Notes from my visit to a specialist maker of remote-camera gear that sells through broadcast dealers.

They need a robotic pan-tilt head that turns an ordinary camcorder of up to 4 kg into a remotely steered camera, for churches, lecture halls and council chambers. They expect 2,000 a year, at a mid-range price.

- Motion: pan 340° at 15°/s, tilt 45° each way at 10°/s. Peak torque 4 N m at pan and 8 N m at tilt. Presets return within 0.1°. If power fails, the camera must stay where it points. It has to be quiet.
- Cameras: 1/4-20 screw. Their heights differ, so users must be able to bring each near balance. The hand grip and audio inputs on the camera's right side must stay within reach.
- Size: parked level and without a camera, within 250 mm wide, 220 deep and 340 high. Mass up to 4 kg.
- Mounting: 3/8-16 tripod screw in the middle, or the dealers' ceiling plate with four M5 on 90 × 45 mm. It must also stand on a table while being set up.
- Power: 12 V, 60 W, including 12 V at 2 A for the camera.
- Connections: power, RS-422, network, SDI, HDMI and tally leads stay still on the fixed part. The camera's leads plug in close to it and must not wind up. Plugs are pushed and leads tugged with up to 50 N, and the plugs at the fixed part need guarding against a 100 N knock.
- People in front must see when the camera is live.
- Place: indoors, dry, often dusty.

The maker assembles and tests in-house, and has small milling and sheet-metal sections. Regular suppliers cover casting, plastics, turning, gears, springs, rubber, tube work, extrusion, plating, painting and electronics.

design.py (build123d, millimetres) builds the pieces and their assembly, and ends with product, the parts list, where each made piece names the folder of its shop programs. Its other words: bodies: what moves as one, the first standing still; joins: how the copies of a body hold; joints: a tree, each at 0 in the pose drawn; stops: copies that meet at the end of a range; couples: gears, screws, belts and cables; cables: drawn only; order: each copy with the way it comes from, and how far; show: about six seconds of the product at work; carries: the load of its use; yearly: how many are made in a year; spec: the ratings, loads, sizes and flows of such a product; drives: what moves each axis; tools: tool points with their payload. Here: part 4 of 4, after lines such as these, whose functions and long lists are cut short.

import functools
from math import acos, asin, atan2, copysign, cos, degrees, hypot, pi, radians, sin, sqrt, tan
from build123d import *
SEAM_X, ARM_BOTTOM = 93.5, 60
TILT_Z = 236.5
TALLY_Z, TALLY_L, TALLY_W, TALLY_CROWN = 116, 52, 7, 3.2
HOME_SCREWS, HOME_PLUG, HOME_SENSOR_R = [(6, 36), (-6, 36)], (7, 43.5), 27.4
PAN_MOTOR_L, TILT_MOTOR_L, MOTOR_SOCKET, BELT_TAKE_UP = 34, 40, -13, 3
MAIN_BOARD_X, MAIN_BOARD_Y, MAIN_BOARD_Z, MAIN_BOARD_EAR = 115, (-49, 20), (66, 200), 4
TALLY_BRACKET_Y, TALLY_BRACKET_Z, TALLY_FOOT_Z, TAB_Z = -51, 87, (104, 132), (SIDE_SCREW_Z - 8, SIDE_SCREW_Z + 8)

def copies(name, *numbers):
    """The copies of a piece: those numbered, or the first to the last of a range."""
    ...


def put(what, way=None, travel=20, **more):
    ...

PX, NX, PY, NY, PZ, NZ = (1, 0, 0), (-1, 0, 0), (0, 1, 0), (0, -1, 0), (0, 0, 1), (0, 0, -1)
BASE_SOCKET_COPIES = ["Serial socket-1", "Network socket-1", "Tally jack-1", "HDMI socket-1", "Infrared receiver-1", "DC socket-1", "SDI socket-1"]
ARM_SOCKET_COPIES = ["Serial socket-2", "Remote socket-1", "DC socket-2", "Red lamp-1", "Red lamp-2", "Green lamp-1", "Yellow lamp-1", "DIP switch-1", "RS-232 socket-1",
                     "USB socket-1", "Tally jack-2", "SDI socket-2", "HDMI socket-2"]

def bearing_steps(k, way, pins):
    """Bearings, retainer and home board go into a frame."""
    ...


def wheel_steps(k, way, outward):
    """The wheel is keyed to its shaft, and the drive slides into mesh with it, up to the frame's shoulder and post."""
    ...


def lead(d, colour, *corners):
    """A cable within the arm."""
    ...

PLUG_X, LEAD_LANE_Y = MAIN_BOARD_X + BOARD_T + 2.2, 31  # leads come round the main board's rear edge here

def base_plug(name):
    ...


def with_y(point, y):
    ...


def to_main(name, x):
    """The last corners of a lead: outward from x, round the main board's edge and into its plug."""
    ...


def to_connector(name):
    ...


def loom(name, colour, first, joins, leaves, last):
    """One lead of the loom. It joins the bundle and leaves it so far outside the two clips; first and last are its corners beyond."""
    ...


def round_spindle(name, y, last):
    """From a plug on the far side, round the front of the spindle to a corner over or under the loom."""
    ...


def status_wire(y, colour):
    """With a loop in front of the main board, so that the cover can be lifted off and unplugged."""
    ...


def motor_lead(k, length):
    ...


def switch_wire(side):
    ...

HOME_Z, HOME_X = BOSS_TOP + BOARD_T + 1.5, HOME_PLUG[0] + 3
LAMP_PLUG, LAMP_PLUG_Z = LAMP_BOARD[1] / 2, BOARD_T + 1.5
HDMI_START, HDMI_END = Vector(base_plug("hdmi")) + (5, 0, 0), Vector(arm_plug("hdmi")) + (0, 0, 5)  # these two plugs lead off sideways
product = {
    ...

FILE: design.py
    # Rails:  12 to 18 V, 5 A from the DC inlet, through a 5 A fuse, the rocker and a reverse-blocking FET on the base board, up the power lead to the main board;
    #         12 V, 2 A for the camera, from a converter that steps up and down, behind a resetting fuse and by a lead of its own with three contacts a pole;
    #         5 V, 1 A for the lamps and, behind a 0.5 A limit switch, the USB socket; 3.3 V, 0.3 A for the logic. All are made on the main board.
    # Pan and tilt motors, 1 A a phase, halved at standstill and off at rest: a TMC2226 each on the main board, by the two motor leads. Each reports a stall.
    # Home sensors: analogue inputs, by the two home leads; the flag tells the way home. Tally and status lamps: transistors on the main board, by the two lamp leads.
    # RS-422, tally input and infrared eye: by the control lead. Network: by two twisted pairs, from the magnetics on the main board.
    # Serial, remote, USB, DIP switch and panel lamps: by the harness.
    # There are no brakes or fans; the rocker cuts both drives. Heat leaves by the frames, the underside cover and the two shafts.
    # SDI and HDMI pass from the connector board to the base board on matched lines of 75 and 100 ohms, with the planes relieved at the SDI pins, without equalisers or line drivers
    "cables": [
        loom("hdmi", "black", [HDMI_START, HDMI_START + (30, 0, 0), HDMI_START + (30, 0, -20)], 12.5, 20, [(90, 24, 120), (92, HDMI_END.Y, 121), HDMI_END + (0, 0, 12), HDMI_END]),
        loom("sdi", "brown", round_spindle("sdi", -25, (48, 6, 34)), 18, 21, [(98, 21, 113), *to_connector("sdi")]),
        loom("power", "red", round_spindle("power", -30, (54, -14, 8)), 24, 34, to_main("power", 102)),
        loom("control", "grey", [base_plug("control"), with_y(base_plug("control"), 13.5), (63, 13.5, 28)], 33, 40, to_main("control", 102)),
        loom("network", "yellow", [base_plug("network"), with_y(base_plug("network"), 14), (56, 8, 22)], 26, 31, to_main("network", 100)),
        lead(3, "grey", *to_connector("harness")[::-1], *to_main("harness", 106)[1:]),
        lead(3, "red", *to_connector("camera")[::-1], *to_main("camera", 106)[1:]),
        motor_lead(1, PAN_MOTOR_L), motor_lead(2, TILT_MOTOR_L), switch_wire(1), switch_wire(-1),
        lead(1.3, "blue", (HOME_X, HOME_PLUG[1], HOME_Z), (36, HOME_PLUG[1], HOME_Z), (58.5, 33, HOME_Z), (58.5, 20, HOME_Z), (95, 20, HOME_Z), *to_main("pan home", 108)),
        lead(1.3, "blue", (HOME_Z, HOME_PLUG[1], TILT_Z - HOME_X), (HOME_Z, HOME_PLUG[1], 212), *to_main("tilt home", HOME_Z)),
        lead(1.4, "white", (SEAM_X + LAMP_PLUG, TALLY_BRACKET_Y - LAMP_PLUG_Z, TALLY_Z), (PLUG_X, TALLY_BRACKET_Y - LAMP_PLUG_Z, TALLY_Z), (PLUG_X, MAIN_BOARD_Y[0] + 2, TALLY_Z)),
        *[status_wire(y, colour) for y, colour in zip((-1.5, -0.5, 0.5, 1.5), ("white", "red", "green", "blue"))],
    ],
    "order": [
        put("Base plate-1"), put("Tripod bush-1", PZ), {"group": "spindle", "steps": [put("Pan spindle-1"), put("Loom bush-1", PX)]}, put("@spindle", PZ), put(copies("Spindle screw", 1, 4), NZ),
        {"group": "base panel", "steps": [
            put("Base panel-1"), put(copies("Clinch nut", 1, 2), PZ, 5), put(copies("Clinch nut", 3, 4), NY), put(copies("Panel standoff", 1, 4), PY),
            put("Guard bar-1", PY), put(copies("Guard block", 1, 2), NY), put(copies("Guard screw", 1, 2), NY, 25), put("Power switch-1", PY, 25),
            {"group": "base board", "steps": [put("Base board-1"), put(BASE_SOCKET_COPIES, PY)]}, put("@base board", NY, 45), put(copies("Board screw", 1, 4), NY),
            put(["DC socket nut-1", "SDI socket nut-1", "Tie bracket-1", "HDMI lock screw-1"], PY, 30), put("Tie bracket screw-1", PY)]},
        put("@base panel", PY, 50), put(copies("Base panel screw", 1, 2) + copies("Guard block screw", 1, 2), NZ),
        put("Clip spacer-1", PZ), put("Loom clip-2", PZ), put("Clip spacer screw-1", PZ),
        put("Base shell-1", PZ, 120), put(copies("Base shell screw", 1, 5), PZ, 30), put(copies("Foot", 1, 7), NZ),
        {"group": "floor", "steps": [put("Floor frame-1"), put("Underside cover-1", NZ), put(copies("Underside screw", 1, 4), NZ), *bearing_steps(1, PZ, ["Stop pin-1"])]},
        put("@floor", PZ, 60), *wheel_steps(1, PZ, PX),
        # The guide is tied on over the spindle's mouth, and lowered as the elbow below takes up the slack
        {"group": "loom guide", "steps": [put("Loom guide-1"), put("Loom tie-1", in_place="tied")]}, put("@loom guide", PZ), put("Loom clip-1", PZ), put("Loom clip screw-1", PZ),
        {"group": "upright", "steps": [put("Upright frame-1"), put("Cradle stop pin-1", PX), *bearing_steps(2, PX, copies("Stop pin", 2, 3)), put("Tilt shaft-1", NX, 60), *wheel_steps(2, PX, NZ)]},
        put("@upright", path=[[0.5, 0, 0], [0, 0, 70]]), put(copies("Frame dowel", 1, 2), PX), put(copies("Frame screw", 1, 4), PX),
        {"group": "arm panel", "steps": [
            put("Arm panel-1"), put("Clinch nut-5", NY), put("Clinch nut-6", NX, 5), put(copies("Panel standoff", 5, 10), PY),
            {"group": "connector board", "steps": [put("Connector board-1"), put(ARM_SOCKET_COPIES, PY)]}, put("@connector board", NY, 45), put(copies("Board screw", 5, 10), NY),
            put(["DC socket nut-2", "SDI socket nut-2", "Tie bracket-2", *copies("Jack screw", 1, 2)], PY, 30), put("Tie bracket screw-2", PY)]},
        put("@arm panel", PX, 55), put(copies("Arm panel screw", 1, 2), PX, 55),
        {"group": "tally", "steps": [put("Tally bracket-1"), put("Clinch nut-7", NX, 5), put("Lamp board-1", NY), put("Tally lens-1", NY), put(copies("Tally lamp screw", 1, 2), PY)]},
        put("@tally", PX, 45), put(copies("Tally bracket screw", 1, 2), PX),
        put("Arm shell-1", NX, 170), put(copies("Arm shell screw", 1, 4), PX),
        put(copies("Main board standoff", 1, 4), PX, 45), put("Main board-1", PX), put(copies("Main board screw", 1, 4), PX),
        {"group": "cover", "steps": [put("Outer cover-1"), put("Status lens-1", NX, 35), put("Lamp board-2", NX, 30), put(copies("Status lamp screw", 1, 2), NX, 30)]},
        put("@cover", PX, 45), put(copies("Cover screw", 1, 6), PX, 25),
        {"group": "cradle", "steps": [put("Cradle plate-1"), put("Platform-1", NX), put(copies("Platform screw", 1, 3), PX), put("Platform pad-1", PZ),
                                      put("Camera screw-1", NZ), put("Camera screw clip-1", NY, 8)]},
        put("@cradle", NX), put(copies("Hub screw", 1, 2), NX), put("Camcorder-1", PZ, 125),
    ],
    "show": [
        {"light": True, "seconds": 0.5},
        {"move": {"pan": -60, "tilt": -25}, "seconds": 1.5},
        {"move": {"pan": 115, "tilt": 25}, "seconds": 3},
        {"move": {"pan": 0, "tilt": 0}, "seconds": 2},
    ],
    "spec": {"grams": 3400, "volts": 12, "watts": 60,  # with a camera on its outlet; 33 alone
             "loads": [{"joint": "pan", "newton_metres": 4}, {"joint": "tilt", "newton_metres": 8}],
             "mates": [["Tripod bush-1", "3/8-16"], ["Camera screw-1", "1/4-20"], ["Motor plate-1", "NEMA 17"]]},
}
